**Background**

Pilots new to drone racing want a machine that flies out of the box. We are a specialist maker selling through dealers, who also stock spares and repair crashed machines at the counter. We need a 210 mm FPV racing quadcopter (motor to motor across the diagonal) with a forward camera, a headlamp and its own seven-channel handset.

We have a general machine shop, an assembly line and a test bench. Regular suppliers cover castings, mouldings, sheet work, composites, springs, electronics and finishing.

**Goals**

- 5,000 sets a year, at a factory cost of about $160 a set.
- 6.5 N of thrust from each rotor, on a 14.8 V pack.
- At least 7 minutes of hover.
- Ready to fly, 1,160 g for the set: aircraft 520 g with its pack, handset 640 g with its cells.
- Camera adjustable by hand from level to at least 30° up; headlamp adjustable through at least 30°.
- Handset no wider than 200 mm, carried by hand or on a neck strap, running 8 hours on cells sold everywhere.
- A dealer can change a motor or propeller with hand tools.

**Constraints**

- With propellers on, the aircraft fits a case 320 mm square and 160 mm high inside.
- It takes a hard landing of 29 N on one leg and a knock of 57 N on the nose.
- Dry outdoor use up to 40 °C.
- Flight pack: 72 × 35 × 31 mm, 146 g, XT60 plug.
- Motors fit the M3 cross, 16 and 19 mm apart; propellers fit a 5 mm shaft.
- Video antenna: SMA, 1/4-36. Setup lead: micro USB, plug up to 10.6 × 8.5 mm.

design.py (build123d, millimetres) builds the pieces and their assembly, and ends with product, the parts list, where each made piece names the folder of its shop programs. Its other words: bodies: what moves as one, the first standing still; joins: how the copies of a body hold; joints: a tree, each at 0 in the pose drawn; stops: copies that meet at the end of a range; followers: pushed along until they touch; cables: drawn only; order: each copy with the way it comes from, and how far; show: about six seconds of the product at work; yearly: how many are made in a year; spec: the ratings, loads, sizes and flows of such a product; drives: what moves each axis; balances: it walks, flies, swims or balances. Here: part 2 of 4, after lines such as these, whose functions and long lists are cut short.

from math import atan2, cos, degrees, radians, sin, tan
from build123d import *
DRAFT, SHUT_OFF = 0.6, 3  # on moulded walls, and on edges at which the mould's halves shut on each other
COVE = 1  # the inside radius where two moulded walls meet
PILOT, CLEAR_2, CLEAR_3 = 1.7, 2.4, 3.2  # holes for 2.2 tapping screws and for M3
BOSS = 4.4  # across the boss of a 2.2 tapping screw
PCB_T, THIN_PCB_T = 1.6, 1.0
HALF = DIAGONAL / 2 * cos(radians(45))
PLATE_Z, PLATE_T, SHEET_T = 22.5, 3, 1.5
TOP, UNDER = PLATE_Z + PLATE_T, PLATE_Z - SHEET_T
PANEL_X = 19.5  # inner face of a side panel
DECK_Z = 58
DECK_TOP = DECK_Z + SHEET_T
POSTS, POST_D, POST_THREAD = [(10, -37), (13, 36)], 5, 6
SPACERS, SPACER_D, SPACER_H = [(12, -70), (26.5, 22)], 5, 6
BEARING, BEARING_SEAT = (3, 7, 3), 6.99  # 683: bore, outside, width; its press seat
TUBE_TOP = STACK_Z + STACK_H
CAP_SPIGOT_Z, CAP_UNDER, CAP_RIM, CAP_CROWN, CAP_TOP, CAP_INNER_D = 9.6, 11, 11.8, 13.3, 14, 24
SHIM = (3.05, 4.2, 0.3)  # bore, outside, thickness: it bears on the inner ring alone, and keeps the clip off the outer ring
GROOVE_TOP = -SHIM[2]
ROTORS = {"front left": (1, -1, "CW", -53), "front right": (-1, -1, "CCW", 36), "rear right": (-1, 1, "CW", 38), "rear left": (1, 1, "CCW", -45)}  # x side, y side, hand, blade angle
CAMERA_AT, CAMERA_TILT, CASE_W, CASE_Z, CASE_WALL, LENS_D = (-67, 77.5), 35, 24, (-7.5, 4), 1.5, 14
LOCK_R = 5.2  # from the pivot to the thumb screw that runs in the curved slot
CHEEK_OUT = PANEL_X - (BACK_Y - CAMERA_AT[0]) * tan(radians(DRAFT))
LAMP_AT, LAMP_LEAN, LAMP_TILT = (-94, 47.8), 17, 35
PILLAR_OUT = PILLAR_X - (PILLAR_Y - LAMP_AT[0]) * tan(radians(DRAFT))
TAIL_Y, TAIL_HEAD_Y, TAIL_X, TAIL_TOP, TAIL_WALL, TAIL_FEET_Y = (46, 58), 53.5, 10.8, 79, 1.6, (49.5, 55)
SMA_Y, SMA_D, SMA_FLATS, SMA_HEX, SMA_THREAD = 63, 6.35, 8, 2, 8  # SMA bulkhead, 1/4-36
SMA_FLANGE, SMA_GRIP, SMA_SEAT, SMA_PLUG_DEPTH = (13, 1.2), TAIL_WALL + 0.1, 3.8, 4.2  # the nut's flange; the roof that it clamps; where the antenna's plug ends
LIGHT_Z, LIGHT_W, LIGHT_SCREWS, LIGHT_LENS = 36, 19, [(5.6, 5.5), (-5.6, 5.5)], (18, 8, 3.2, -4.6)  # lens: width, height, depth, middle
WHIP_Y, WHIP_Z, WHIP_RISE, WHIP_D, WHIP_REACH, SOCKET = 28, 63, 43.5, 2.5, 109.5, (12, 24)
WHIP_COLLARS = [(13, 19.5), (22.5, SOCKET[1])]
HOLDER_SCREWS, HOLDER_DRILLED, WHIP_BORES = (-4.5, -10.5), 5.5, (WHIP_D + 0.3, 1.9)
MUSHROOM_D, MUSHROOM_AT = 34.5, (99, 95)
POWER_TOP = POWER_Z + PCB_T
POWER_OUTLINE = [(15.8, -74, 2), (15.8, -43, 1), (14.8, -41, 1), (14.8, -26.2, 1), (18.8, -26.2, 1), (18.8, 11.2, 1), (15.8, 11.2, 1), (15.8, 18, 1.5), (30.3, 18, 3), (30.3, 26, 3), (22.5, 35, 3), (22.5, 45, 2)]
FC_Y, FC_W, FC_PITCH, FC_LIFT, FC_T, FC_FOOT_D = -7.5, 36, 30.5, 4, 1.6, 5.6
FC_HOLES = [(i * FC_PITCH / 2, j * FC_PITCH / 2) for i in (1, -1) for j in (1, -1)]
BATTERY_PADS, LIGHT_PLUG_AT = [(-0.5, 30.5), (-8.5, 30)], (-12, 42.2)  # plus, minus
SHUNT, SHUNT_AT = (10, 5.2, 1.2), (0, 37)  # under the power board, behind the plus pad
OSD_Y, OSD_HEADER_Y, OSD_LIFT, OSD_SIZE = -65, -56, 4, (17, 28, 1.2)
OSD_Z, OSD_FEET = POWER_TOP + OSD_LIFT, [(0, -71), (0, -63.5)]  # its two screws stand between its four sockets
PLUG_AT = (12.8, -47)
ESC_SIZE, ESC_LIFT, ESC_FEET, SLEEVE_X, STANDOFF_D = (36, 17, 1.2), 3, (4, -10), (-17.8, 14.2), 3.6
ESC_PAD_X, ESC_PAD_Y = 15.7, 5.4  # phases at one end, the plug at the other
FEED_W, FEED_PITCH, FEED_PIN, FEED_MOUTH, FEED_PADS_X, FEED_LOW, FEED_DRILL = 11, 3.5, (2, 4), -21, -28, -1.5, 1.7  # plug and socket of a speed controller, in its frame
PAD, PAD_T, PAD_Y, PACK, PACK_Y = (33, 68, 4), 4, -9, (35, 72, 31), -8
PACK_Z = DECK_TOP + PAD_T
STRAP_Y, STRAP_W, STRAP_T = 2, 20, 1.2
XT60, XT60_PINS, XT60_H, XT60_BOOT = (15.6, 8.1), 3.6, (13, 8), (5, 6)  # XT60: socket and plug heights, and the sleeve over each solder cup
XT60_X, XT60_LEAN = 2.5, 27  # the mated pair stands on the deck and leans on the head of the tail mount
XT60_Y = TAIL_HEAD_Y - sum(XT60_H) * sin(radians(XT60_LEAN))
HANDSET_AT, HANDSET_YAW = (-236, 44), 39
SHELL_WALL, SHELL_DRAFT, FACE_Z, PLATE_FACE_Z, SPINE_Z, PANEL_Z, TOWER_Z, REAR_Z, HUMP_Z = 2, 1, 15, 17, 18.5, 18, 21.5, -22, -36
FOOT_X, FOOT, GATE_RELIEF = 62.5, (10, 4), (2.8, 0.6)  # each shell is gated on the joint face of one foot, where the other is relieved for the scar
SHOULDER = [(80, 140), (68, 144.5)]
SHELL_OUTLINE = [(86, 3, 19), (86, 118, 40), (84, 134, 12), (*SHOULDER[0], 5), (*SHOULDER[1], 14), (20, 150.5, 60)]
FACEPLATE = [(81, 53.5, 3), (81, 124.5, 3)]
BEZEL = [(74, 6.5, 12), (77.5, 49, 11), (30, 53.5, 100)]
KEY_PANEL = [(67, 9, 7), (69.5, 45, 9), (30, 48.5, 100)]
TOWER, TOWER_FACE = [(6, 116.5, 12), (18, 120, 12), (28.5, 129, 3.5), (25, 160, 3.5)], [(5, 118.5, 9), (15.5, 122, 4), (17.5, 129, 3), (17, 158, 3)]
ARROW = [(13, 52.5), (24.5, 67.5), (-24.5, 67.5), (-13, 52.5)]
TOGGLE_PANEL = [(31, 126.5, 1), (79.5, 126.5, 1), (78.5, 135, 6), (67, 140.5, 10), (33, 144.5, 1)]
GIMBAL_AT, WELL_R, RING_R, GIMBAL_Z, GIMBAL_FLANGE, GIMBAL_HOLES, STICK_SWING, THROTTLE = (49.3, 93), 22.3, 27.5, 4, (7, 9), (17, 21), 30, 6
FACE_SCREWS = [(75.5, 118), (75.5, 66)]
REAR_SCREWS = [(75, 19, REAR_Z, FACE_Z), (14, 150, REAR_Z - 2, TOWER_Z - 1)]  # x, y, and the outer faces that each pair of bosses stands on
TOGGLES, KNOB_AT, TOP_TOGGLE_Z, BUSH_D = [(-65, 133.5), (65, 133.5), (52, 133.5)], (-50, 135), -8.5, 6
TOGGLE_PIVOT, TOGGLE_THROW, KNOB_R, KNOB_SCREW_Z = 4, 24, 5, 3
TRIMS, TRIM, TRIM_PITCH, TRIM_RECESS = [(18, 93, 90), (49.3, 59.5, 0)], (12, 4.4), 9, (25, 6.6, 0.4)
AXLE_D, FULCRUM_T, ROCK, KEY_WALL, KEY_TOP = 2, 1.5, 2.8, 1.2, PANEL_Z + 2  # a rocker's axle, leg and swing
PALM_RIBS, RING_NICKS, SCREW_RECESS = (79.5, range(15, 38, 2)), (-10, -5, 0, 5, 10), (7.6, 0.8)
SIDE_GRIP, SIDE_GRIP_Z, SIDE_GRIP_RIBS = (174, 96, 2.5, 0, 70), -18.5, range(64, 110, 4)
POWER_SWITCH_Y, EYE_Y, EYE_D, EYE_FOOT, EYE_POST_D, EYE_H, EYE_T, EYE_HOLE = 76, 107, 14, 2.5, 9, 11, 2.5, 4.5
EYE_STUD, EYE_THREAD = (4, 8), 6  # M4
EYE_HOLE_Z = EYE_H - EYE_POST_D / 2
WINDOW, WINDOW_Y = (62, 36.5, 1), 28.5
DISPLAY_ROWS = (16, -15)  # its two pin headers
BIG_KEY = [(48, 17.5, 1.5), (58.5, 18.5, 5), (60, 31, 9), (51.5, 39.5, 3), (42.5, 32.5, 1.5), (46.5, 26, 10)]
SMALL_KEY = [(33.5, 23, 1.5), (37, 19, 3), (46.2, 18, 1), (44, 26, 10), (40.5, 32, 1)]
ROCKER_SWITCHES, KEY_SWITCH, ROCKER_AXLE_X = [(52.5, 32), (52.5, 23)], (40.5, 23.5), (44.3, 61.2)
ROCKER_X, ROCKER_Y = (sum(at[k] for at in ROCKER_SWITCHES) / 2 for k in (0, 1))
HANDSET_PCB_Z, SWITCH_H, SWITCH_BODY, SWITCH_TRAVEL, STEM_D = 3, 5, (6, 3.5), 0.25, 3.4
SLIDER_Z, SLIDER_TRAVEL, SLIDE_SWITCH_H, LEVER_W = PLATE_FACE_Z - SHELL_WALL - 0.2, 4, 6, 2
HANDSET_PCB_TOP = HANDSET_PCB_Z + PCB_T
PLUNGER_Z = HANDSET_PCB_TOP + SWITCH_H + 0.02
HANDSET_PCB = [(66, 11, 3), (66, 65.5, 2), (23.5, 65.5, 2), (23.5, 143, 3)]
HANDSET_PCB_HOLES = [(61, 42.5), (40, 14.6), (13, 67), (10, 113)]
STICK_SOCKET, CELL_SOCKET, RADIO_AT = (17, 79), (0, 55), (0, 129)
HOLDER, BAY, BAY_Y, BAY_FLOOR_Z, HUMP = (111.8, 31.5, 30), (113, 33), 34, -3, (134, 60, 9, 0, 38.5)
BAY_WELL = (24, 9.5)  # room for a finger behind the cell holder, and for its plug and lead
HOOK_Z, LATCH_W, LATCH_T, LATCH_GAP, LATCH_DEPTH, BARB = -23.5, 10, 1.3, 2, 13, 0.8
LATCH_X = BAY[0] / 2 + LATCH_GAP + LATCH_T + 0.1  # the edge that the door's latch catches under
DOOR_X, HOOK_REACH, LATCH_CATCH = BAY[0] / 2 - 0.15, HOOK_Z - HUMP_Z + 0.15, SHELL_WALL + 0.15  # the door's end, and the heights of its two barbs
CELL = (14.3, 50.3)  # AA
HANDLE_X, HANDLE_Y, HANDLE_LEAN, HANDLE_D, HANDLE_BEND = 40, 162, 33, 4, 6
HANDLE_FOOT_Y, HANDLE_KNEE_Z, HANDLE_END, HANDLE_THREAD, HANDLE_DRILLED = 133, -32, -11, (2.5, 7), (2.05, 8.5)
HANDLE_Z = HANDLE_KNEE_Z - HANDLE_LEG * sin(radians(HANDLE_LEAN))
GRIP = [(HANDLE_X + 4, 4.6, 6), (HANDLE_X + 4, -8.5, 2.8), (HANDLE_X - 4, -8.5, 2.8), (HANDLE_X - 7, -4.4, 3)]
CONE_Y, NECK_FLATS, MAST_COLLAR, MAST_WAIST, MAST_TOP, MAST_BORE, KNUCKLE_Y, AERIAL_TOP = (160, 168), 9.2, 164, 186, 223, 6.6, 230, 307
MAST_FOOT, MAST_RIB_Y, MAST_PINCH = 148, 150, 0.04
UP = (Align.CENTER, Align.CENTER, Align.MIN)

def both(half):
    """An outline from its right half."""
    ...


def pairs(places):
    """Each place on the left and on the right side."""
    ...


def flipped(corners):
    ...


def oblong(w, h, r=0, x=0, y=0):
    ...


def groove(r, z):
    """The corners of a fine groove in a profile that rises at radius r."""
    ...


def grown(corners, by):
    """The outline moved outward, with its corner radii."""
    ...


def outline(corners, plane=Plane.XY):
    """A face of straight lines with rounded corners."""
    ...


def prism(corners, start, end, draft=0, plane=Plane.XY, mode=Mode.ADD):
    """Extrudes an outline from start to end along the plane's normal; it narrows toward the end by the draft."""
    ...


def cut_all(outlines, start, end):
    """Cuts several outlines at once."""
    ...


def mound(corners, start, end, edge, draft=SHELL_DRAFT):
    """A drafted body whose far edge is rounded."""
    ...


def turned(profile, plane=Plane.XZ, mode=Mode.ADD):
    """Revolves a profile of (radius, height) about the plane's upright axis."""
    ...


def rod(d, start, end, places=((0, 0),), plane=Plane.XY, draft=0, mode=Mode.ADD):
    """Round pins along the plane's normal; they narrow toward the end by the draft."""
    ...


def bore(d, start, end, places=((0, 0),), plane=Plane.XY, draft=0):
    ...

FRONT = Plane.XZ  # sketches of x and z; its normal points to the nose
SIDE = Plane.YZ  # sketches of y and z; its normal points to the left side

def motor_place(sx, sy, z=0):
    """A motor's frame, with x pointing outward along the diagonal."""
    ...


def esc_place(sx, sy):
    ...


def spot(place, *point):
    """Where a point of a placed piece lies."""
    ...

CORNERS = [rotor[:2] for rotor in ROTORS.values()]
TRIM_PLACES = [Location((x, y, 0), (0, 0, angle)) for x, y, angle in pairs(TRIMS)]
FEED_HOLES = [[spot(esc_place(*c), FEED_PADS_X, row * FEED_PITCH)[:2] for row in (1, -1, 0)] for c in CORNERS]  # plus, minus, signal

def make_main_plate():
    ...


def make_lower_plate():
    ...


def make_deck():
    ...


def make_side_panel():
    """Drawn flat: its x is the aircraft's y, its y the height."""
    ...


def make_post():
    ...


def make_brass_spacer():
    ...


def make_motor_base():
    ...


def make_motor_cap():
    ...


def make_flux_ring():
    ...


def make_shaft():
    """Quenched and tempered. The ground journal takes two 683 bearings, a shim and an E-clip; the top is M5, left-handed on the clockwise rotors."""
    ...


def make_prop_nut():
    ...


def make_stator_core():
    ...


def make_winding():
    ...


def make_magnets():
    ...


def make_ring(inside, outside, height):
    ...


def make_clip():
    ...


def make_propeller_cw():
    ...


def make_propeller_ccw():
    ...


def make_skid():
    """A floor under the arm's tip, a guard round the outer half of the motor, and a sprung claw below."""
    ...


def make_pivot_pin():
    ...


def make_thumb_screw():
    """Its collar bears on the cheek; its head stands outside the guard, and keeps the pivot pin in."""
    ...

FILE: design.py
def make_rear_light_board():
    with BuildPart() as board:
        prism(oblong(LIGHT_W, LIGHT_W, 1.5), 0, THIN_PCB_T)
        bore(CLEAR_2, 0, THIN_PCB_T, LIGHT_SCREWS)
    return board.part


def make_rear_lens():
    w, h, depth, _ = LIGHT_LENS
    with BuildPart() as lens:
        prism(oblong(w, h, 2), 0, depth, 2)
        prism(oblong(w - 2.4, h - 2.4, 0.8), 0, depth - 1.2, 2, mode=Mode.SUBTRACT)
    return lens.part


WHIP_AXIS = Plane((0, 0, 0), x_dir=(0, 1, 0), z_dir=(cos(radians(WHIP_RISE)), 0, sin(radians(WHIP_RISE))))


def holder_moulding():
    """Its origin is where the whip's axis meets the side panel."""
    foot = HOLDER_SCREWS[1] - 2.5
    with BuildPart() as holder:
        prism([(0, foot + 1), (tan(radians(WHIP_RISE)), foot), (6.2, foot, 1.5), (8, foot + 5), (14.5, 11), (11, 10.5), (0, -1.8)], -BOSS / 2, BOSS / 2, plane=FRONT)
        prism([(5.2, 1.2, 0.5), (6.8, -3.5, 0.5), (10.2, 6.2, 0.5)], -BOSS / 2, BOSS / 2, plane=FRONT, mode=Mode.SUBTRACT)
        rod(5.2, 3.5, SOCKET[1], plane=WHIP_AXIS)
        for start, end in WHIP_COLLARS:
            rod(6.6, start, end, plane=WHIP_AXIS)
        bore(WHIP_BORES[0], SOCKET[1], SOCKET[0], plane=WHIP_AXIS, draft=DRAFT)
        bore(WHIP_BORES[1], SOCKET[0], 0, plane=WHIP_AXIS, draft=DRAFT)
    return holder.part


def make_whip_holder():
    moulding = holder_moulding()
    with BuildPart() as holder:
        add(moulding)
        bore(PILOT, 0, HOLDER_DRILLED, [(0, z) for z in HOLDER_SCREWS], SIDE)
    return holder.part


def make_whip():
    with BuildPart() as whip:
        rod(WHIP_D, SOCKET[0], WHIP_REACH, plane=WHIP_AXIS)
    return whip.part


def make_sma_socket():
    """Its origin is on the roof of the tail mount, which it passes from below."""
    with BuildPart() as socket:
        with BuildSketch(Plane.XY.offset(-SMA_GRIP)):
            RegularPolygon(SMA_FLATS / 2, 6, major_radius=False, rotation=30)
        extrude(amount=-SMA_HEX)
        rod(SMA_D, -SMA_GRIP, SMA_THREAD)
        rod(3, -9, -SMA_GRIP)
    return socket.part


def make_sma_nut():
    hexagon = make_nut(SMA_D, SMA_FLATS, SMA_FLANGE[1] + SMA_HEX)
    with BuildPart() as nut:
        add(hexagon)
        rod(SMA_FLANGE[0], 0, SMA_FLANGE[1])
        bore(SMA_D, 0, SMA_FLANGE[1])
    return nut.part


def make_mushroom():
    """Right-angle SMA plug, stalk and capped lobes; its origin is the mouth of the plug."""
    y, z, r = MUSHROOM_AT[0] - SMA_Y, MUSHROOM_AT[1] - TAIL_TOP - SMA_SEAT, MUSHROOM_D / 2
    with BuildPart() as antenna:
        turned([(0, 0), (6.3, 0), (6.3, 3.6), (5, 5.2), (0, 5.2)])
        with BuildLine() as stalk:
            Spline((0, 4, 2.8), (0, 14, 10), (0, y - 4, z), tangents=((0, 1, 0.7), (0, 1, 0)))
        sweep(Face(Wire.make_circle(1.6, Plane(stalk.line @ 0, z_dir=stalk.line % 0))), stalk.line)
        turned([(0, -5), (2.3, -5), (2.3, 0), (4.5, 0.5), (5.5, 2.5), (r, 4, 1.5), *groove(r, 6.5), *groove(r, 9.3), (r, 11.5, 2), (11, 18, 4), (0, 18)], Plane((0, y, z), x_dir=(1, 0, 0), z_dir=(0, 0, 1)))
        bore(SMA_D, 0, SMA_PLUG_DEPTH)
    return antenna.part


# ---------------------------------------------------------------- boards, modules and battery
def make_power_board():
    with BuildPart() as board:
        prism(both(POWER_OUTLINE), 0, PCB_T)
        bore(CLEAR_3, 0, PCB_T, pairs(SPACERS))
        bore(POST_D + 1, 0, PCB_T, pairs(POSTS))
        bore(FEED_DRILL, 0, PCB_T, [at for holes in FEED_HOLES for at in holes])
    return board.part


def make_current_shunt():
    """It hangs under the power board."""
    w, length, h = SHUNT
    with BuildPart() as shunt:
        prism(oblong(w, length), -h, 0)
    return shunt.part


def make_flight_controller():
    with BuildPart() as board:
        prism(oblong(FC_W + 1, FC_W + 1, 3), 0, FC_T)
        bore(CLEAR_3, 0, FC_T, FC_HOLES)
    return board.part


def make_speed_controller():
    with BuildPart() as board:
        prism(oblong(*ESC_SIZE[:2], 1.5), 0, ESC_SIZE[2])
    return board.part


def make_sleeve():
    """Heat-shrink over a speed controller, with holes for its standoffs."""
    half = ESC_SIZE[1] / 2
    inside = both([(half - 1.2, -1.5, 1), (half, -0.3, 0.6), (half, ESC_SIZE[2] + 0.4, 0.6), (half - 1.6, 3.6, 1.5)])
    with BuildPart() as sleeve:
        prism(grown(inside, 0.3), *SLEEVE_X, plane=SIDE)
        prism(inside, *SLEEVE_X, plane=SIDE, mode=Mode.SUBTRACT)
        bore(3.9, -3, 0, [(x, 0) for x in ESC_FEET])
    return sleeve.part


def feed_pins():
    return [(row * FEED_PITCH, ESC_SIZE[2] / 2) for row in (1, 0, -1)]


def make_controller_plug():
    """Plus, signal and minus on three slotted pins; its tails are soldered into the speed controller."""
    (d, length), end, t = FEED_PIN, -ESC_SIZE[0] / 2, ESC_SIZE[2]
    with BuildPart() as plug:
        prism(both([(FEED_W / 2, FEED_LOW), (FEED_W / 2, t + 1.3, 0.8)]), FEED_MOUTH, end, plane=SIDE)
        for y, _ in feed_pins():
            prism(oblong(1.5, 1, 0, y, t + 0.5), end, 0.8 - ESC_PAD_X, plane=SIDE)
        rod(d, FEED_MOUTH, FEED_MOUTH - length, feed_pins(), SIDE)
    return plug.part


def make_controller_socket():
    """It hangs under the power board, with its mouth toward the arm."""
    d, length = FEED_PIN
    with BuildPart() as socket:
        prism(both([(FEED_W / 2, FEED_LOW), (FEED_W / 2, SPACER_H - ESC_LIFT)]), FEED_PADS_X - 2, FEED_MOUTH, plane=SIDE)
        bore(d - 0.02, FEED_MOUTH, FEED_MOUTH - length - 0.5, feed_pins(), SIDE)
    return socket.part


def make_display_module():
    w, length, t = OSD_SIZE
    with BuildPart() as module:
        prism(oblong(w, length, 1.5), 0, t)
        prism(oblong(10, 2, y=OSD_HEADER_Y - OSD_Y), POWER_TOP - OSD_Z, 0)  # its header
        prism(oblong(6, 6, y=9), t, t + 1.2)
        bore(CLEAR_2, 0, t, [(x, y - OSD_Y) for x, y in OSD_FEET])
    return module.part


def make_stack_header():
    with BuildPart() as header:
        prism(oblong(20, 2.4), 0, FC_LIFT)
    return header.part


def make_white_plug():
    """A four-pole socket with its plug in it, mouth up."""
    with BuildPart() as plug:
        prism(oblong(4.2, 8.2), 0, 4.2)
        prism(oblong(3, 6.6), 4.2, 6.6)
        prism(oblong(3.8, 7.6), 6.6, 7.4)
    return plug.part


def make_module(size):
    """A shielded radio module, hanging from its tape at z = 0."""
    w, length, h = size
    with BuildPart() as module:
        prism(oblong(w, length, 1.5), -2.5, 0)
        prism(oblong(w - 9, length - 3, 1, x=-2.5), -h, -2.5)
        prism(oblong(4, 8, x=w / 2 - 2.5), -5.5, -2.5)
    return module.part


def make_battery():
    with BuildPart() as pack:
        Box(*PACK, align=UP)
        fillet(pack.edges(), 2.5)
        prism(oblong(14.8, 5.7, 0.4, -6, PACK[1] / 2 + 2.8), 10, 17.5)  # JST XH balance plug on its folded lead
        prism(oblong(11, 1.6, 0.7, -6, PACK[1] / 2 + 0.7), 17.5, PACK[2] - 3)
    return pack.part


def make_strap():
    """Round the pack and the deck, with its tail turned back through the buckle."""
    x, top, t = PACK[0] / 2, PACK_Z + PACK[2], STRAP_T
    loop = both([(x, DECK_Z, 0.3), (x, top, 2.5)])
    with BuildPart() as strap:
        prism(grown(loop, t), -STRAP_W / 2, STRAP_W / 2, plane=FRONT)
        prism([(-x - 1, top - 2), (-x - 3, top + 2.6, 1.5), (-7, top + 5, 14), (x - 1, top + t + 0.8), (x - 3, top + 0.5), (-7, top + 3.6, 14), (-x + 1, top + 1.8)], -STRAP_W / 2, STRAP_W / 2, plane=FRONT)
        prism(oblong(4.5, 5, 2, -x - 2.7, top), -STRAP_W / 2 - 2, STRAP_W / 2 + 2, plane=FRONT)
        prism(loop, -STRAP_W, STRAP_W, plane=FRONT, mode=Mode.SUBTRACT)
    return strap.part


def xt60_outline(more=0):
    w, h = XT60[0] / 2 + more, XT60[1] / 2 + more
    return [(w, -h + 2.5), (w, h - 2.5), (w - 2.5, h), (-w, h), (-w, -h), (w - 2.5, -h)]


def make_battery_socket():
    """It hangs on the power board's pigtail, with heat-shrink over both solder cups."""
    with BuildPart() as socket:
        prism(xt60_outline(), 0, XT60_H[0])
        prism(xt60_outline(-0.8), 5.5, XT60_H[0], mode=Mode.SUBTRACT)
        rod(XT60_BOOT[0], -XT60_BOOT[1], 0, pairs([(XT60_PINS, 0)]))
    return socket.part


def make_battery_plug():
    with BuildPart() as plug:
        prism(xt60_outline(), 0, XT60_H[1])
        prism(xt60_outline(-0.78), -7, 0)
    return plug.part


# ---------------------------------------------------------------- screws and nuts
def make_screw(d, length, head_d, head_h, socket=0):
    with BuildPart() as screw:
        turned([(0, -length), (d / 2 - 0.3, -length), (d / 2, 0.4 - length), (d / 2, 0), (head_d / 2, 0), (head_d / 2, head_h * 0.4), (head_d / 3.4, head_h), (0, head_h)])
        with BuildSketch(Plane.XY.offset(head_h)):
            if socket:
                RegularPolygon(socket / 2, 6, major_radius=False)
            else:
                Rectangle(d, 0.5)
                Rectangle(0.5, d)
        extrude(amount=-head_h * 0.6, mode=Mode.SUBTRACT)
    return screw.part


def make_nut(d, flats, height):
    with BuildPart() as nut:
        with BuildSketch():
            RegularPolygon(flats / 2, 6, major_radius=False)
            Circle(d / 2, mode=Mode.SUBTRACT)
        extrude(amount=height)
    return nut.part


# ---------------------------------------------------------------- handset
def shoulder_place(side):
    """On the rear shell's drafted shoulder, with z along a top toggle."""
    (x0, y0), (x1, y1) = SHOULDER
    out = Vector(side * (y1 - y0), x0 - x1).normalized()
    origin = Vector(side * (x0 + x1) / 2, (y0 + y1) / 2, TOP_TOGGLE_Z) + out * (TOP_TOGGLE_Z * tan(radians(SHELL_DRAFT)))
    return Plane(origin, x_dir=out.cross(Vector(0, 0, 1)), z_dir=out - Vector(0, 0, tan(radians(SHELL_DRAFT))))


def gimbal_holes():
    return [(x + i * GIMBAL_HOLES[0], y + j * GIMBAL_HOLES[1]) for x, y in pairs([GIMBAL_AT]) for i in (1, -1) for j in (1, -1)]


def neck_outline():
    """The mast's neck is a hexagon, so that it can't turn."""
    r = NECK_FLATS / 2 / cos(radians(30))
    return [(r * cos(radians(a)), r * sin(radians(a))) for a in range(0, 360, 60)]


def mast_cone(side):
    """The half of the antenna's foot that each shell carries, and the room in it."""
    low, high = CONE_Y
    with BuildPart() as cone:
        turned([(0, low - 1), (14.5, low - 1), (14.5, low), (11, low + 5.5, 8), (7.5, high), (0, high)], Plane.XY)
        split(bisect_by=Plane.XY, keep=Keep.TOP if side > 0 else Keep.BOTTOM)
    with BuildPart() as room:
        turned([(0, low - 4), (12.3, low - 4), (12.3, low - 0.5), (9, low + 4.6), (6.6, high - SHELL_WALL), (0, high - SHELL_WALL)], Plane.XY)
        prism(grown(neck_outline(), 0.05), -low, -high - 1, plane=FRONT)
    return cone.part, room.part


def mast_rib(floor):
    """Between the tower's two screws, which draw its seat tight on the mast's spigot"""
    prism(oblong(2 * REAR_SCREWS[1][0] - 4, 1.7, y=MAST_RIB_Y), floor, 0, DRAFT)
    prism(grown(neck_outline(), -MAST_PINCH), 2 - MAST_RIB_Y, -2 - MAST_RIB_Y, plane=FRONT, mode=Mode.SUBTRACT)


def placed(corners, place):
    """An outline carried to a place in its plane."""
    return [(*spot(place, x, y, 0)[:2], *rest) for x, y, *rest in corners]


def shell_feet(reach):
    for x, _ in pairs([(FOOT_X, 0)]):
        prism(oblong(*FOOT, 1, x, FOOT[1] / 2), 0, reach, DRAFT)


def gate_relief(x, side):
    """Room in one shell's foot for the scar of the other's gate"""
    reach, depth = GATE_RELIEF
    prism(oblong(FOOT[0] + 2, 2 * reach, 0, x), 0, side * depth, 10, mode=Mode.SUBTRACT)

def make_front_shell():
    wall, body, inner = SHELL_WALL, both(SHELL_OUTLINE), PLATE_FACE_Z - SHELL_WALL
    cone, cone_room = mast_cone(1)
    wells = pairs([GIMBAL_AT])
    with BuildPart() as shell:
        add(mound(body, 0, FACE_Z, 3.5))
        prism(both(FACEPLATE), FACE_Z - 1, PLATE_FACE_Z, 12)
        prism(both(BEZEL), FACE_Z - 2, PANEL_Z + 1, 14)
        prism(both(KEY_PANEL), PANEL_Z + 1, PANEL_Z, 25, mode=Mode.SUBTRACT)
        prism(both([(6, 62.5, 5), (14, 69, 12), (14.5, 108, 20), (21, 122)]), PLATE_FACE_Z - 0.5, SPINE_Z, 30)  # the spine
        prism(grown(ARROW, 0.05), FACE_Z - 1, PLATE_FACE_Z - 0.3, SHELL_DRAFT)
        loft([outline(ARROW, Plane.XY.offset(PLATE_FACE_Z - 0.3)), outline(both([(10.5, 54.5), (17, 65)]), Plane.XY.offset(SPINE_Z + 0.7))], ruled=True)  # the arrow below it
        prism(both(TOWER), 0, PLATE_FACE_Z + 0.5, SHELL_DRAFT)
        loft([outline(grown(both(TOWER), -(PLATE_FACE_Z + 0.5) * tan(radians(SHELL_DRAFT))), Plane.XY.offset(PLATE_FACE_Z + 0.5)), outline(both(TOWER_FACE), Plane.XY.offset(TOWER_Z))], ruled=True)
        add(cone)
        shell_feet(FACE_Z)
        for x, y in wells:
            turned([(0, PLATE_FACE_Z - 0.5), (RING_R, PLATE_FACE_Z - 0.5), (RING_R - 1.6, PLATE_FACE_Z + 2.3, 1), (0, PLATE_FACE_Z + 2.3)], Plane((x, y, 0), x_dir=(1, 0, 0), z_dir=(0, -1, 0)))
        # the inside
        add(mound(grown(body, -wall), 0, FACE_Z - wall, 1.5), mode=Mode.SUBTRACT)
        prism(grown(both(FACEPLATE), -wall), FACE_Z - 3, inner, 3, mode=Mode.SUBTRACT)
        prism(grown(both(BEZEL), -wall - 0.5), FACE_Z - 3, PANEL_Z - wall, 3, mode=Mode.SUBTRACT)
        prism(grown(both(TOWER), -wall), 0, inner + 0.5, SHELL_DRAFT, mode=Mode.SUBTRACT)
        prism(oblong(33, 33, 3, y=139.5), inner, TOWER_Z - wall - 0.5, 10, mode=Mode.SUBTRACT)
        add(cone_room, mode=Mode.SUBTRACT)
        rod(BOSS + 0.2, inner + 0.5, GIMBAL_FLANGE[1], gimbal_holes(), draft=DRAFT)
        bore(PILOT + 0.05, GIMBAL_FLANGE[1], inner, gimbal_holes(), draft=DRAFT)
        rod(BOSS + 0.4, inner + 1.4, HANDSET_PCB_TOP, pairs(HANDSET_PCB_HOLES), draft=DRAFT)
        bore(PILOT + 0.1, HANDSET_PCB_TOP, inner, pairs(HANDSET_PCB_HOLES), draft=0.8)
        rod(6.6, inner + 0.5, 0, pairs(FACE_SCREWS), draft=DRAFT)
        bore(3.6, PLATE_FACE_Z, 0, pairs(FACE_SCREWS), draft=DRAFT)
        mast_rib(TOWER_Z - wall)
        gate_relief(-FOOT_X, 1)
        for x, y, _, face in pairs(REAR_SCREWS):
            rod(6, face - 1, 0, [(x, y)], draft=DRAFT)
            bore(2.5, 0, face - wall, [(x, y)], draft=0.8)
        # openings and recesses
        for x, y in wells:
            turned([(0, inner - 1), (WELL_R, inner - 1), (WELL_R, inner + 1.5), (WELL_R + 1.7, PLATE_FACE_Z + 3), (0, PLATE_FACE_Z + 3)], Plane((x, y, 0), x_dir=(1, 0, 0), z_dir=(0, -1, 0)), Mode.SUBTRACT)
        cut_all([TOGGLE_PANEL, flipped(TOGGLE_PANEL)], FACE_Z - 0.4, FACE_Z + 1)
        bore(BUSH_D + 0.2, 10, FACE_Z, [*TOGGLES, KNOB_AT])
        cut_all([placed(oblong(*TRIM_RECESS[:2], 0.8), place) for place in TRIM_PLACES], PLATE_FACE_Z - TRIM_RECESS[2], PLATE_FACE_Z)
        cut_all([placed(oblong(0.8, 4, 0, x), place) for place in TRIM_PLACES for x, _ in pairs([(8 + 1.6 * k, 0) for k in range(3)])], PLATE_FACE_Z - TRIM_RECESS[2] - 0.3, PLATE_FACE_Z)
        cut_all([placed(grown(oblong(*TRIM, 0.6), 0.3), place) for place in TRIM_PLACES], inner - 1, SPINE_Z + 1)
        cut_all([placed(oblong(3.4, 0.9, 0, RING_R - 1.4), Location((x, y, 0), (0, 0, corner + nick))) for x, y in wells for corner in range(45, 360, 90) for nick in RING_NICKS], PLATE_FACE_Z + 1.5, TOWER_Z)
        cut_all([oblong(5, 1, 0, x, y) for x, y in pairs([(PALM_RIBS[0], y) for y in PALM_RIBS[1]])], FACE_Z - 0.5, FACE_Z + 1)
        bore(SCREW_RECESS[0], PLATE_FACE_Z, PLATE_FACE_Z - SCREW_RECESS[1], pairs(FACE_SCREWS), draft=5)
        cut_all([grown(key, 0.3) for key in (BIG_KEY, SMALL_KEY, flipped(BIG_KEY), flipped(SMALL_KEY))], inner, PANEL_Z)
        prism(oblong(WINDOW[0] + 0.6, WINDOW[1] + 0.6, 1, y=WINDOW_Y), PANEL_Z - WINDOW[2], PANEL_Z + 2, mode=Mode.SUBTRACT)
        prism(oblong(WINDOW[0] - 4, WINDOW[1] - 4, 1, y=WINDOW_Y), inner, PANEL_Z, mode=Mode.SUBTRACT)
        prism(oblong(11.4, 29, 1.2, y=POWER_SWITCH_Y + 5.5), PLATE_FACE_Z, TOWER_Z, mode=Mode.SUBTRACT)
        prism(oblong(9.4, 17, 0.8, y=POWER_SWITCH_Y + 2.3), inner - 1, PLATE_FACE_Z, mode=Mode.SUBTRACT)
        prism(oblong(32, 14, 2, y=148), TOWER_Z - 0.8, TOWER_Z + 1, mode=Mode.SUBTRACT)  # name plate
        with BuildSketch(Plane.XY.offset(TOWER_Z)):  # the buzzer's oval
            with Locations((0, 131)):
                Ellipse(14.5, 5.5)
        extrude(amount=-0.6, mode=Mode.SUBTRACT)
        cut_all([oblong(13, 1.6, 0.7, y=y) for y in (129, 133)], inner, TOWER_Z)
        cut_all([oblong(5, 1.4, 0.5, x, y) for x, y in pairs([(10.3, EYE_Y + 3.2 * k) for k in (-1.5, -0.5, 0.5, 1.5)])], SPINE_Z - 0.8, SPINE_Z + 1)  # grooves beside the strap eye
        bore(EYE_STUD[0] + 0.3, inner, SPINE_Z, [(0, EYE_Y)])
    return shell.part


def bay_outline(more=0):
    """The cells' bay, with the well in its upper side."""
    x, low, high = BAY[0] / 2, BAY_Y - BAY[1] / 2, BAY_Y + BAY[1] / 2
    return grown(both([(x, low, 2), (x, high, 2), (BAY_WELL[0] / 2, high, 2.5), (BAY_WELL[0] / 2, high + BAY_WELL[1], 3)]), more)


def door_windows():
    """The openings in the bay's end walls for the door's hook and for its latch"""
    lean = SHELL_WALL * tan(radians(SHUT_OFF))
    with BuildPart() as hook:
        prism(oblong(2.6, LATCH_W + 1, 0, -BAY[0] / 2 - 1, BAY_Y), HOOK_Z, 0, -SHUT_OFF)
    with BuildPart() as latch:
        prism(oblong(7, LATCH_W + 2, 0, LATCH_X + lean - 3.5, BAY_Y), HUMP_Z, 0, SHUT_OFF)
    return [hook.part, latch.part]


def rim_at(part, z, corners):
    """The edges at height z that run along an outline."""
    line = outline(corners, Plane.XY.offset(z)).outer_wire()
    return [edge for edge in part.edges().filter_by_position(Axis.Z, z - 0.01, z + 0.01) if line.distance_to(edge @ 0.5) < 0.5]


def rear_moulding():
    wall, body, hump, feet = SHELL_WALL, both(SHELL_OUTLINE), oblong(*HUMP), pairs([(HANDLE_X, HANDLE_FOOT_Y)])
    cone, cone_room = mast_cone(-1)
    with BuildPart() as shell:
        add(mound(body, 0, REAR_Z, 4.2))
        add(mound(oblong(*SIDE_GRIP), 0, SIDE_GRIP_Z, 1.5))
        for x, y in pairs([(SIDE_GRIP[0] / 2 + 0.6, y) for y in SIDE_GRIP_RIBS]):
            prism(oblong(3, 1.8, 0, x, y), SIDE_GRIP_Z, -8, 1, mode=Mode.SUBTRACT)
        add(mound(hump, REAR_Z + 6, HUMP_Z, 4.5, 3))
        fillet(rim_at(shell, REAR_Z, hump), COVE)
        add(mound(both(TOWER), 0, REAR_Z - 2, 2.5))
        add(cone)
        shell_feet(REAR_Z)
        add(mound(grown(body, -wall), 0, REAR_Z + wall, 2.2), mode=Mode.SUBTRACT)
        add(mound(grown(hump, -wall), REAR_Z + 6, HUMP_Z + wall, 2.5, 3), mode=Mode.SUBTRACT)
        fillet(rim_at(shell, REAR_Z + wall, grown(hump, -wall)), COVE + wall)
        prism(grown(both(TOWER), -wall), 0, REAR_Z, SHELL_DRAFT, mode=Mode.SUBTRACT)
        add(cone_room, mode=Mode.SUBTRACT)
        add(mound(bay_outline(wall), HUMP_Z + 1, BAY_FLOOR_Z + wall, COVE + wall, DRAFT))
        fillet(rim_at(shell, HUMP_Z + wall, bay_outline(wall)), COVE)
        add(mound(bay_outline(), HUMP_Z, BAY_FLOOR_Z, COVE, DRAFT), mode=Mode.SUBTRACT)
        prism(oblong(12, 7, 1, *CELL_SOCKET), BAY_FLOOR_Z, 0, mode=Mode.SUBTRACT)  # the main board's socket for the cells looks into the well
        add(door_windows(), mode=Mode.SUBTRACT)
        rod(6.2, REAR_Z + 1, 0, pairs(FACE_SCREWS), draft=DRAFT)
        bore(2.5, 0, REAR_Z + wall, pairs(FACE_SCREWS), draft=0.8)
        mast_rib(REAR_Z - 0.5)
        gate_relief(FOOT_X, -1)
        for x, y, back, _ in pairs(REAR_SCREWS):
            rod(10, back + 1, 0, [(x, y)], draft=DRAFT)
            bore(6.5, back, -wall, [(x, y)], draft=DRAFT)
            bore(CLEAR_3, -wall, 0, [(x, y)])
        for x, y in feet:  # ribbed sockets take the bending of the handle's legs
            prism(oblong(1.3, 19, 0, x, y), REAR_Z + 1, HANDLE_END - 2, DRAFT)
            prism(oblong(22, 1.3, 0, x, y), REAR_Z + 1, HANDLE_END - 2, DRAFT)
        rod(HANDLE_D + 2 * wall + 0.3, REAR_Z + 1, HANDLE_END + wall, feet, draft=DRAFT)
        bore(HANDLE_D + 0.26, REAR_Z, HANDLE_END, feet, draft=DRAFT)
        bore(HANDLE_THREAD[0] + 0.3, HANDLE_END, HANDLE_END + wall, feet)
    return shell.part


def make_rear_shell():
    moulding = rear_moulding()
    with BuildPart() as shell:
        add(moulding)
        for side in (1, -1):
            bore(BUSH_D + 0.2, -2.6, 1, plane=shoulder_place(side))
    return shell.part


def door_taper():
    """Hook and latch narrow from the door's outer face, seen from the door's end."""
    narrowed = lambda z, angle: (LATCH_W / 2 - abs(z + SHELL_WALL) * tan(radians(angle)), z)
    return both([narrowed(-2 * SHELL_WALL, SHUT_OFF), narrowed(-SHELL_WALL, 0), narrowed(HOOK_Z - HUMP_Z + 4, SHUT_OFF)])


def make_battery_door():
    """Both barbs are square. A hook holds one end; the other has a folded latch, which a thumb presses back by its tab"""
    half, side, well = DOOR_X, BAY[1] / 2 + 2, BAY_WELL[0] / 2 + 2
    reach, arm, catch = HOOK_REACH, half + LATCH_GAP, LATCH_CATCH
    hook = [(half, 0), (half - 0.15, reach), (half + BARB, reach), (half + BARB, reach + 1), (half - 0.4, reach + 3.2), (half - 1.2, reach + 3.2), (half - 1.5, 0)]
    latch = [(half - LATCH_T - 0.15, 0), (half - LATCH_T - 0.15, -SHELL_WALL), (half, -SHELL_WALL), (half + 0.15, LATCH_DEPTH - LATCH_T, 0.7), (arm - 0.15, LATCH_DEPTH - LATCH_T, 0.7), (arm, -SHELL_WALL), (arm + 0.05, -SHELL_WALL - 1.8),
             (arm + LATCH_T - 0.1, -SHELL_WALL - 1.8), (arm + LATCH_T, catch), (LATCH_X + BARB, catch), (LATCH_X + BARB - 0.05, catch + 0.6), (arm + LATCH_T, catch + 3.2), (arm + LATCH_T - 0.15, LATCH_DEPTH, 1.9), (half - LATCH_T + 0.05, LATCH_DEPTH, 1.9)]
    with BuildPart() as door:
        prism(both([(half, -side, 2), (half, side, 2), (well, side, 2), (well, side + BAY_WELL[1], 4)]), -SHELL_WALL, 0)
        for y in (BAY[1] / 2 - 1, 1 - BAY[1] / 2):
            prism(oblong(90, 1.4, 0, y=y), 0, 2.6)
        for x, _ in pairs([(CELL[1] + 1.7, 0)]):  # ribs that keep the cell holder in
            prism(oblong(1.4, 26, 0, x), 0, 2.9)
        for y in (LATCH_W + 0.5, -LATCH_W - 0.5):  # stops that keep the hook home
            prism(oblong(1.4, 5, 0, half - 0.7, y), 0, 2.6)
        with BuildPart():
            prism(flipped(hook), -LATCH_W / 2, LATCH_W / 2, plane=FRONT)
            prism(latch, -LATCH_W / 2, LATCH_W / 2, plane=FRONT)
            prism(door_taper(), -HUMP[0] / 2, HUMP[0] / 2, plane=SIDE, mode=Mode.INTERSECT)
    return door.part


KEY_AXLE_Z, TRIM_AXLE_Z = (face - SHELL_WALL - AXLE_D / 2 - 0.05 for face in (PANEL_Z, PLATE_FACE_Z))


def fulcrum(top, y=0):
    """A rocker's leg stands on the board between its two switches, so that only one can close at a time"""
    foot = HANDSET_PCB_TOP + 0.05
    return [(y - FULCRUM_T / 2, top), (y - FULCRUM_T / 2 + 0.2, foot, 0.4), (y + FULCRUM_T / 2 - 0.2, foot, 0.4), (y + FULCRUM_T / 2, top)]


def make_rocker_key(side):
    """A hollow cap over two switches, which spring it back; its axle bears under the panel."""
    cap, roof = (BIG_KEY if side > 0 else flipped(BIG_KEY)), KEY_TOP - KEY_WALL - 0.2
    with BuildPart() as key:
        add(mound(cap, KEY_AXLE_Z, KEY_TOP, 0.6, 1))
        rod(AXLE_D, *(side * x for x in ROCKER_AXLE_X), [(ROCKER_Y, KEY_AXLE_Z)], SIDE)
        prism(grown(cap, 0.04 - KEY_WALL), KEY_AXLE_Z - AXLE_D, roof, 1, mode=Mode.SUBTRACT)
        rod(2.6, roof, PLUNGER_Z, [(side * x, y) for x, y in ROCKER_SWITCHES], draft=DRAFT)
        prism(fulcrum(roof, ROCKER_Y), side * ROCKER_X - 3, side * ROCKER_X + 3, plane=SIDE)
    return key.part


def make_left_rocker_key():
    return make_rocker_key(-1)


def make_right_rocker_key():
    return make_rocker_key(1)


def make_push_key(side):
    """A hollow cap on one switch, which holds its flange against the panel."""
    cap, under, roof = (SMALL_KEY if side > 0 else flipped(SMALL_KEY)), PANEL_Z - SHELL_WALL, KEY_TOP - KEY_WALL - 0.2
    with BuildPart() as key:
        prism(placed(grown(cap, 0.7), Pos(-0.5 * side, 0)), under - 1.2, under)  # set aside from the rocker key's axle
        add(mound(cap, under, KEY_TOP, 0.6, 1))
        prism(grown(cap, -KEY_WALL), under - 1.2, roof, 1, mode=Mode.SUBTRACT)
        rod(2.6, roof, PLUNGER_Z, [(side * KEY_SWITCH[0], KEY_SWITCH[1])], draft=DRAFT)
    return key.part


def make_left_push_key():
    return make_push_key(-1)


def make_right_push_key():
    return make_push_key(1)


def make_trim_rocker():
    """A ribbed bar over two switches, which spring it back; its axle bears under the face."""
    top = PLATE_FACE_Z + 1.2
    with BuildPart() as rocker:
        prism(oblong(*TRIM, 0.6), TRIM_AXLE_Z, top, DRAFT)
        for x in (-4.5, -2.25, 0, 2.25, 4.5):
            prism(oblong(1.2, TRIM[1] - 0.6, 0.3, x), top, top + (0.8 if x else 1.6), 5)
        rod(AXLE_D, -TRIM[1] / 2 - 1.3, TRIM[1] / 2 + 1.3, [(0, TRIM_AXLE_Z)], FRONT)
        rod(2.4, TRIM_AXLE_Z, PLUNGER_Z, pairs([(TRIM_PITCH / 2, 0)]), draft=1)
        prism(fulcrum(TRIM_AXLE_Z), -TRIM[1] / 2 + 0.2, TRIM[1] / 2 - 0.2, plane=FRONT)
        for x, _ in pairs([(2.15, 0)]):
            prism(oblong(1.7, 2.2, 0.3, x), TRIM_AXLE_Z, top - 1.3, 1, mode=Mode.SUBTRACT)
    return rocker.part


def make_power_slider():
    """It slips over the switch's square lever, and the shell keeps it there."""
    under, foot = SLIDER_Z, HANDSET_PCB_TOP + SLIDE_SWITCH_H + 0.05
    with BuildPart() as slider:
        prism(oblong(12.5, 26, 1, y=0.5), under - 1.2, under)
        add(mound(oblong(9, 12, 1.2), under, SPINE_Z + 1.5, 0.6, 1))
        prism(oblong(5.4, 8.4, 0.5), under - 1.2, SPINE_Z - 0.3, 1, mode=Mode.SUBTRACT)
        prism(oblong(4.6, 4.6, 0.6), SPINE_Z, foot, DRAFT)
        prism(oblong(LEVER_W + 0.3, LEVER_W + 0.3), foot, SPINE_Z - 0.3, DRAFT, mode=Mode.SUBTRACT)
    return slider.part


def make_window():
    with BuildPart() as window:
        prism(oblong(*WINDOW[:2], 1), 0, WINDOW[2])
    return window.part


def make_strap_eye():
    """A flat lug for a neck strap's snap hook, on a round foot with an M4 stud."""
    r, post, (stud, length) = EYE_D / 2, EYE_POST_D / 2, EYE_STUD
    with BuildPart() as eye:
        turned([(0, -length), (stud / 2 - 0.5, -length), (stud / 2, 0.5 - length), (stud / 2, 0), (r, 0), (r, EYE_FOOT - 0.6), (r - 0.6, EYE_FOOT), (post, EYE_FOOT), (post, EYE_HOLE_Z), (0, EYE_HOLE_Z)])
        with Locations((0, 0, EYE_HOLE_Z)):
            Sphere(post)
        for side in (1, -1):
            prism(oblong(EYE_D, r, y=side * (r + EYE_T) / 2), EYE_FOOT, EYE_H, mode=Mode.SUBTRACT)
        bore(EYE_HOLE, -r, r, [(0, EYE_HOLE_Z)], FRONT)
    return eye.part


def handle_path():
    leg = [(HANDLE_FOOT_Y, HANDLE_END), (HANDLE_FOOT_Y, HANDLE_KNEE_Z), (HANDLE_Y, HANDLE_Z)]
    with BuildLine() as path:
        FilletPolyline(*[(HANDLE_X, *at) for at in leg], *[(-HANDLE_X, *at) for at in reversed(leg)], radius=HANDLE_BEND)
    return path.line


def make_handle():
    """Its tapped ends are drawn down into the rear shell's sockets by screws from inside."""
    path = handle_path()
    with BuildPart() as handle:
        sweep(Face(Wire.make_circle(HANDLE_D / 2, Plane((HANDLE_X, HANDLE_FOOT_Y, HANDLE_END)))), path)
        for d, deep in (HANDLE_THREAD, HANDLE_DRILLED):
            bore(d, HANDLE_END, HANDLE_END - deep, pairs([(HANDLE_X, HANDLE_FOOT_Y)]))
    return handle.part


GRIP_PLACE = Pos(0, HANDLE_Y, HANDLE_Z) * Rot(-HANDLE_LEAN, 0, 0)  # its y runs up the handle's legs


def grip_body():
    with BuildPart() as grip:
        prism(both(GRIP[::-1]), -4.5, 4.5)
        fillet(grip.edges().group_by(Axis.Z)[0] + grip.edges().group_by(Axis.Z)[-1], 2.4)
    return grip.part


def grip_insert():
    return GRIP_PLACE.inverse() * make_handle()


def make_handle_grip():
    body, wire = grip_body(), grip_insert()
    with BuildPart() as grip:
        add(body)
        add(wire, mode=Mode.SUBTRACT)
    return grip.part


def make_mast():
    """Its z is its axis; the shells hold it at the neck and again at the end of its spigot."""
    neck, top = CONE_Y[1] - SHELL_WALL - 0.05, CONE_Y[1] + 0.05
    fin = lambda z: [(7, z), (9.5, z + 0.3), (9.5, z + 1.4), (7, z + 1.7)]
    with BuildPart() as mast:
        turned([(0, MAST_COLLAR), (4, MAST_COLLAR), (6.3, MAST_COLLAR + 0.1), (6.3, neck - 0.05), (4, neck), (0, neck)])
        prism(neck_outline(), MAST_FOOT, top + 0.5)
        turned([(0, top), (4, top), (7, top + 0.06), *fin(top + 1), *fin(top + 4), (7.2, top + 7), (7.2, 185), (6, 188), *groove(5.95, MAST_TOP - 12), *groove(5.95, MAST_TOP - 9), (5.9, MAST_TOP - 0.6), (5.3, MAST_TOP - 0.05), (4, MAST_TOP), (0, MAST_TOP)])
        for mouth in (MAST_FOOT, MAST_TOP):
            bore(MAST_BORE, mouth, MAST_WAIST, draft=DRAFT)
    return mast.part


def make_aerial_foot():
    with BuildPart() as foot:
        rod(MAST_BORE - 0.2, MAST_TOP - 6, MAST_TOP)
        rod(8, MAST_TOP, MAST_TOP + 2)
        prism([(-2.6, MAST_TOP + 2), (2.6, MAST_TOP + 2), (2.6, KNUCKLE_Y + 2.6, 2.5), (-2.6, KNUCKLE_Y + 2.6, 2.5)], -1.5, 1.5, plane=SIDE)
        rod(2, -3.6, 3.6, [(0, KNUCKLE_Y)], SIDE)
    return foot.part


def make_aerial():
    with BuildPart() as aerial:
        turned([(0, KNUCKLE_Y - 2.6), (3.9, KNUCKLE_Y - 2.6), *[p for z in (6, 8, 10) for p in groove(3.9, KNUCKLE_Y + z)], (3.9, KNUCKLE_Y + 14),
                *[p for z in (9, 7, 5) for p in groove(2.8, AERIAL_TOP - z)], (2.7, AERIAL_TOP, 2.4), (0, AERIAL_TOP)])
        prism(oblong(3, 9), KNUCKLE_Y - 3, KNUCKLE_Y + 3.2, mode=Mode.SUBTRACT)
        bore(2.06, -5, 5, [(0, KNUCKLE_Y)], SIDE)
    return aerial.part


def make_gimbal_frame():
    """Its origin is where the stick's two axes cross."""
    low, high = (z - GIMBAL_Z for z in GIMBAL_FLANGE)
    with BuildPart() as frame:
        prism(oblong(2 * GIMBAL_HOLES[0] + 7, 2 * GIMBAL_HOLES[1] + 6, 3), low, high)
        turned([(0, high), (WELL_R - 0.3, high), (WELL_R - 0.3, 11.5), (11, 15.2, 40), (0, 15.2)])
        prism(oblong(38, 33, 2), -15, low)
        prism(oblong(33, 26, 1), 0, 20, mode=Mode.SUBTRACT)
        prism(oblong(33, 29, 1), -16, 6, mode=Mode.SUBTRACT)
        rod(12, 19, 25, [(0, -3)], SIDE)  # potentiometer
        prism(oblong(2, 28, 0, -20, 0), -9, -6.5)  # centring lever and its spring
        rod(2.6, -9, low, [(-20.4, 12)])
        bore(4.06, -18.5, 18.5, plane=SIDE)
        bore(CLEAR_2, low, high, [(i * GIMBAL_HOLES[0], j * GIMBAL_HOLES[1]) for i in (1, -1) for j in (1, -1)])
        for w, h, x, y in ((0.6, 6, 0, 17.5), (0.6, 6, 0, -17.5), (3, 0.6, 19.3, 0), (3, 0.6, -19.3, 0)):  # centre ticks
            prism(oblong(w, h, 0, x, y), 11.6, 16, mode=Mode.SUBTRACT)
    return frame.part


def make_gimbal_drum():
    with BuildPart() as drum:
        rod(25, -16.3, 16.3, plane=SIDE)
        rod(4, -18.4, 18.4, plane=SIDE)
        prism(oblong(23, 7, 1), -13, 13, mode=Mode.SUBTRACT)
        prism(oblong(26, 30), -13, -7, mode=Mode.SUBTRACT)
        bore(3.06, -8, 8, plane=FRONT)
        for x, y in pairs([(14.2, 2.6 * k) for k in (-2, -1, 0, 1, 2)]):  # trim ticks
            prism(oblong(3, 0.6, 0, x, y), 10.8, 13, mode=Mode.SUBTRACT)
    return drum.part


def make_gimbal_stick():
    with BuildPart() as stick:
        turned([(0, -4), (3.3, -4), (3.3, 4), (2, 6), (2, 22), (3.4, 23), (3.4, 29), (2.8, 29.5), (3.4, 30), (4.2, 39), (3.4, 40.5), (0, 40.5)])
        rod(3, -7.9, 7.9, plane=FRONT)
    return stick.part


def make_toggle():
    """Its origin is on the inside of the panel."""
    with BuildPart() as toggle:
        prism(oblong(7.6, 12.6), -9.5, 0)
        prism(oblong(1.2, 10), -12.5, -9.5)
        turned([(0, 0), (BUSH_D / 2, 0), (BUSH_D / 2, 6), (2.1, 6), (1.83, 5.2), (1.83, 1.6), (0, 1.6)])
        bore(1.26, -2.4, 2.4, [(0, TOGGLE_PIVOT)], SIDE)
    return toggle.part


def make_bush_nut():
    """A round dress nut with two slots for its key."""
    with BuildPart() as nut:
        turned([(BUSH_D / 2, 0), (5, 0), (5, 1), (4.2, 1.8), (BUSH_D / 2, 1.8)])
        prism(oblong(11, 1.2), 1, 1.8, mode=Mode.SUBTRACT)
    return nut.part


def make_toggle_lever():
    """Its origin is its pivot."""
    with BuildPart() as lever:
        Sphere(1.8)
        turned([(0, 0), (1.1, 0), (1.9, 12, 1.2), (0, 12)])
        rod(1.2, -2.35, 2.35, plane=SIDE)
    return lever.part


def make_potentiometer():
    with BuildPart() as pot:
        prism(oblong(9.5, 11), -7, 0)
        rod(BUSH_D, 0, 4.6)
        bore(4.06, -5, 4.6)
    return pot.part


def make_potentiometer_shaft():
    with BuildPart() as shaft:
        rod(4, -5, 11)
    return shaft.part


def make_knob():
    with BuildPart() as knob:
        turned([(0, 0), (KNOB_R, 0), (KNOB_R, 8.3), (4.3, 9), (3.2, 9), (3.2, 8.4), (0, 8.4)])
        bore(4.04, 0, 6)
        bore(3, 0, KNOB_R, [(0, KNOB_SCREW_Z)], FRONT)
    return knob.part


def make_set_screw():
    with BuildPart() as screw:
        turned([(0, -3), (1.15, -3), (1.5, -2.65), (1.5, 0), (0, 0)])
        with BuildSketch():
            RegularPolygon(0.75, 6, major_radius=False)
        extrude(amount=-1.2, mode=Mode.SUBTRACT)
    return screw.part


def make_key_switch():
    """Its four legs stand out along x."""
    w, h = SWITCH_BODY
    with BuildPart() as switch:
        prism(oblong(w, w), 0, h)
        for y in (2.25, -2.25):
            prism(oblong(w + 3, 0.7, y=y), 0, 0.3)
        bore(STEM_D + 0.1, h - 1 - SWITCH_TRAVEL, h)
    return switch.part


def make_key_stem():
    with BuildPart() as stem:
        rod(STEM_D, SWITCH_BODY[1] - 1, SWITCH_H)
    return stem.part


def make_slide_switch():
    with BuildPart() as switch:
        prism(oblong(6, 13), 0, SLIDE_SWITCH_H)
        prism(oblong(3.1, 4 + SLIDER_TRAVEL), 3, SLIDE_SWITCH_H, mode=Mode.SUBTRACT)
    return switch.part


def make_switch_lever():
    with BuildPart() as lever:
        prism(oblong(3, 4), 3, SLIDE_SWITCH_H + 0.05)
        prism(oblong(LEVER_W, LEVER_W), SLIDE_SWITCH_H, 10)
    return lever.part


def make_display():
    height = PANEL_Z - SHELL_WALL - HANDSET_PCB_TOP - 0.3
    with BuildPart() as display:
        prism(oblong(WINDOW[0] + 1, WINDOW[1] + 1), height - 5, height)
        for y in DISPLAY_ROWS:
            prism(oblong(20, 2.5, y=y), 0, height - 5)
    return display.part


def make_radio_module():
    with BuildPart() as module:
        prism(oblong(22, 22, 0.5), -1, 0)
        prism(oblong(18, 16, 0.5, y=-1), -3.8, -1)
    return module.part


def make_handset_board():
    with BuildPart() as board:
        prism(both(HANDSET_PCB), 0, PCB_T)
        bore(CLEAR_2, 0, PCB_T, pairs(HANDSET_PCB_HOLES))
    return board.part


CELL_ROWS = [(i * 7.5, j * 7.5) for i in (1, -1) for j in (1, -1)]


def make_cell_holder():
    """Two by two by two AA cells; its origin is its middle."""
    with BuildPart() as holder:
        Box(2 * CELL[1] + 7, *HOLDER[1:])
        with Locations((0, 0, 8)):
            Box(HOLDER[0], 28, 14)
        fillet(holder.faces().sort_by(Axis.Z)[-1].edges().filter_by(lambda edge: edge.length > 10), COVE)
        bore(CELL[0] + 0.3, -CELL[1], CELL[1], CELL_ROWS, SIDE)
        for y, z in CELL_ROWS:  # each cell snaps in past two lips
            prism(oblong(CELL[0] - 0.8, 8, 0, y, z * 1.55), -CELL[1], CELL[1], plane=SIDE, mode=Mode.SUBTRACT)
    return holder.part


def make_cell():
    with BuildPart() as cell:
        rod(CELL[0], 0, CELL[1] - 1.2)
        rod(5.1, CELL[1] - 1.2, CELL[1])
    return cell.part


# ---------------------------------------------------------------- places
DOWNWARD = Rot(180, 0, 0)
FORWARD, REARWARD = Rot(90, 0, 0), Rot(90, 0, 0) * Rot(0, 180, 0)  # z of the piece points to the nose, to the tail
CAMERA = Pos(0, *CAMERA_AT) * FORWARD
LAMP = Pos(0, *LAMP_AT) * Rot(90 + LAMP_LEAN, 0, 0)
LIGHT = Pos(0, TAIL_Y[1], LIGHT_Z) * REARWARD
HANDSET = Pos(*HANDSET_AT, 0) * Rot(0, 0, HANDSET_YAW) * Rot(90, 0, 0)
UPRIGHT = HANDSET * Rot(-90, 0, 0)
KNUCKLE = UPRIGHT * Rot(0, 0, 90)  # the aerial folds to the pilot's right
SIDES = (1, -1)
MOTORS = [motor_place(*corner) for corner in CORNERS]
ESCS = [esc_place(*corner) for corner in CORNERS]
HANDS, BLADE_ANGLES = ([rotor[k] for rotor in ROTORS.values()] for k in (2, 3))
PROPS = [Location((sx * HALF, sy * HALF, TOP + CAP_TOP), (0, 0, angle)) for sx, sy, _, angle in ROTORS.values()]
HOLDERS = [Location((side * (PANEL_X + SHEET_T), WHIP_Y, WHIP_Z), (0, 0, 90 - 90 * side)) for side in SIDES]
GIMBALS = [HANDSET * Pos(x, y, GIMBAL_Z) for x, y in pairs([GIMBAL_AT])]
DRUMS = [GIMBALS[0], GIMBALS[1] * Rot(-THROTTLE, 0, 0)]
LEVER = HANDSET * Pos(0, POWER_SWITCH_Y, HANDSET_PCB_TOP)
PANEL_FLOOR = FACE_Z - SHELL_WALL
POT = HANDSET * Pos(*KNOB_AT, PANEL_FLOOR)
KNOB = POT * Pos(0, 0, 5)
# The last toggle is the flight-mode switch, which has three positions.
TOGGLE_PLACES = [*[HANDSET * shoulder_place(side).location * Pos(0, 0, -SHELL_WALL) for side in SIDES], *[HANDSET * Pos(x, y, PANEL_FLOOR) for x, y in TOGGLES]]
TOGGLE_LEVERS = [place * Pos(0, 0, TOGGLE_PIVOT) * Rot(-TOGGLE_THROW / 2, 0, 0) for place in TOGGLE_PLACES]
TOGGLE_WALLS = [SHELL_WALL] * 2 + [SHELL_WALL - 0.4] * len(TOGGLES)
# x, y and the way that the legs lie: under the rocker keys, the push keys and the trims
SWITCH_SPOTS = [*[(x, y, 0) for x, y in pairs([*ROCKER_SWITCHES, KEY_SWITCH])],
                *[(*spot(place, x, 0)[:2], 90 - angle) for place, (*_, angle) in zip(TRIM_PLACES, pairs(TRIMS)) for x, _ in pairs([(TRIM_PITCH / 2, 0)])]]
SWITCHES = [HANDSET * Location((x, y, HANDSET_PCB_TOP), (0, 0, angle)) for x, y, angle in SWITCH_SPOTS]
XT60_SOCKET = Pos(XT60_X, XT60_Y, DECK_TOP) * Rot(-XT60_LEAN, 0, 0) * Pos(0, -XT60[1] / 2, 0)
CELLS = HANDSET * Pos(0, BAY_Y, (HUMP_Z + BAY_FLOOR_Z) / 2 + 1.4)
OSD_PLUGS = [(side * 5.6, OSD_Y - 8, OSD_Z + OSD_SIZE[2]) for side in SIDES] + [(side * 5.6, OSD_Y + 1, OSD_Z + OSD_SIZE[2]) for side in SIDES]
WHITE_PLUGS = [*[Pos(*at) for at in OSD_PLUGS], Pos(*PLUG_AT, POWER_TOP), Pos(*LIGHT_PLUG_AT, POWER_TOP) * Rot(0, 0, 90)]

def outward(side, x, y, z):
    """A screw's place, with its head toward that side."""
    return Location((side * x, y, z), (0, 90 * side, 0))


def of_hand(places, hand):
    return [place for place, its in zip(places, HANDS) if its == hand]


CAMERA_PIVOTS = [outward(side, CHEEK_OUT - 0.1, *CAMERA_AT) for side in SIDES]
CAMERA_LOCKS = [outward(side, CHEEK_OUT + LOCK_R * tan(radians(DRAFT)), CAMERA_AT[0] + LOCK_R, CAMERA_AT[1]) for side in SIDES]
LAMP_PIVOTS = [outward(side, PILLAR_OUT, *LAMP_AT) for side in SIDES]


if __name__ == "__main__":
    side_panel, post, brass_spacer, skid = make_side_panel(), make_post(), make_brass_spacer(), make_skid()
    motor_base, motor_cap, flux_ring, shaft, prop_nut = make_motor_base(), make_motor_cap(), make_flux_ring(), make_shaft(), make_prop_nut()
    stator_core, winding, magnets, clip, shim = make_stator_core(), make_winding(), make_magnets(), make_clip(), make_ring(*SHIM)
    inner_ring, outer_ring = make_ring(BEARING[0], 4.3, BEARING[2]), make_ring(4.4, BEARING[1], BEARING[2])
    propeller_cw, propeller_ccw = make_propeller_cw(), make_propeller_ccw()
    speed_controller, sleeve, standoff, stack_standoff = make_speed_controller(), make_sleeve(), make_ring(2, STANDOFF_D, ESC_LIFT), make_ring(3, FC_FOOT_D, FC_LIFT)
    controller_plug, controller_socket, module_standoff = make_controller_plug(), make_controller_socket(), make_ring(2, STANDOFF_D, OSD_LIFT)
    whip_holder, whip, white_plug = make_whip_holder(), make_whip(), make_white_plug()
    m3x5, m3x6, m3x8, m3x16 = (make_screw(3, length, 5.7, 1.65, 2) for length in (5, 6, 8, 16))
    m2x4, m2x5, handle_screw = make_screw(2, 4, 4, 1.6), make_screw(2, 5, 4, 1.6), make_screw(HANDLE_THREAD[0], 8, 5, 2.1)
    tap_6, tap_9 = (make_screw(2.2, length, 4.2, 1.83) for length in (6.5, 9.5))
    tap_13, tap_25 = (make_screw(2.9, length, 5.5, 2.41) for length in (13, 25))
    m3_nut, bush_nut = make_nut(3, 5.5, 2.4), make_bush_nut()
    pivot_pin, thumb_screw = make_pivot_pin(), make_thumb_screw()
    gimbal_frame, gimbal_drum, gimbal_stick = make_gimbal_frame(), make_gimbal_drum(), make_gimbal_stick()
    toggle, toggle_lever, trim_rocker, key_switch, key_stem, cell = make_toggle(), make_toggle_lever(), make_trim_rocker(), make_key_switch(), make_key_stem(), make_cell()
    bearing_seats = [motor * Pos(0, 0, z) for z in (0, TUBE_TOP - BEARING[2]) for motor in MOTORS]
    assembly = Compound(children=[
        Pos(0, 0, PLATE_Z) * make_main_plate(),  # Main plate-1
        Pos(0, 0, UNDER) * make_lower_plate(),  # Lower plate-1
        Pos(0, 0, DECK_Z) * make_deck(),  # Deck-1
        *[SIDE.offset(x).location * side_panel for x in (PANEL_X, -PANEL_X - SHEET_T)],  # Side panel
        *[Pos(x, y, TOP) * post for x, y in pairs(POSTS)],  # Post
        *[Pos(x, y, TOP) * brass_spacer for x, y in pairs(SPACERS)],  # Brass spacer
        *[motor * Pos(0, 0, -TOP) * skid for motor in MOTORS],  # Skid
        *[motor * motor_base for motor in MOTORS],  # Motor base
        *[motor * stator_core for motor in MOTORS],  # Stator core
        *[motor * winding for motor in MOTORS],  # Stator winding
        *[seat * outer_ring for seat in bearing_seats],  # Bearing outer ring
        *[seat * inner_ring for seat in bearing_seats],  # Bearing inner ring
        *[motor * motor_cap for motor in MOTORS],  # Motor cap
        *[motor * flux_ring for motor in MOTORS],  # Flux ring
        *[motor * magnets for motor in MOTORS],  # Rotor magnets
        *[motor * shaft for motor in of_hand(MOTORS, "CW")],  # Shaft CW
        *[motor * shaft for motor in of_hand(MOTORS, "CCW")],  # Shaft CCW
        *[motor * Pos(0, 0, GROOVE_TOP) * shim for motor in MOTORS],  # Thrust shim
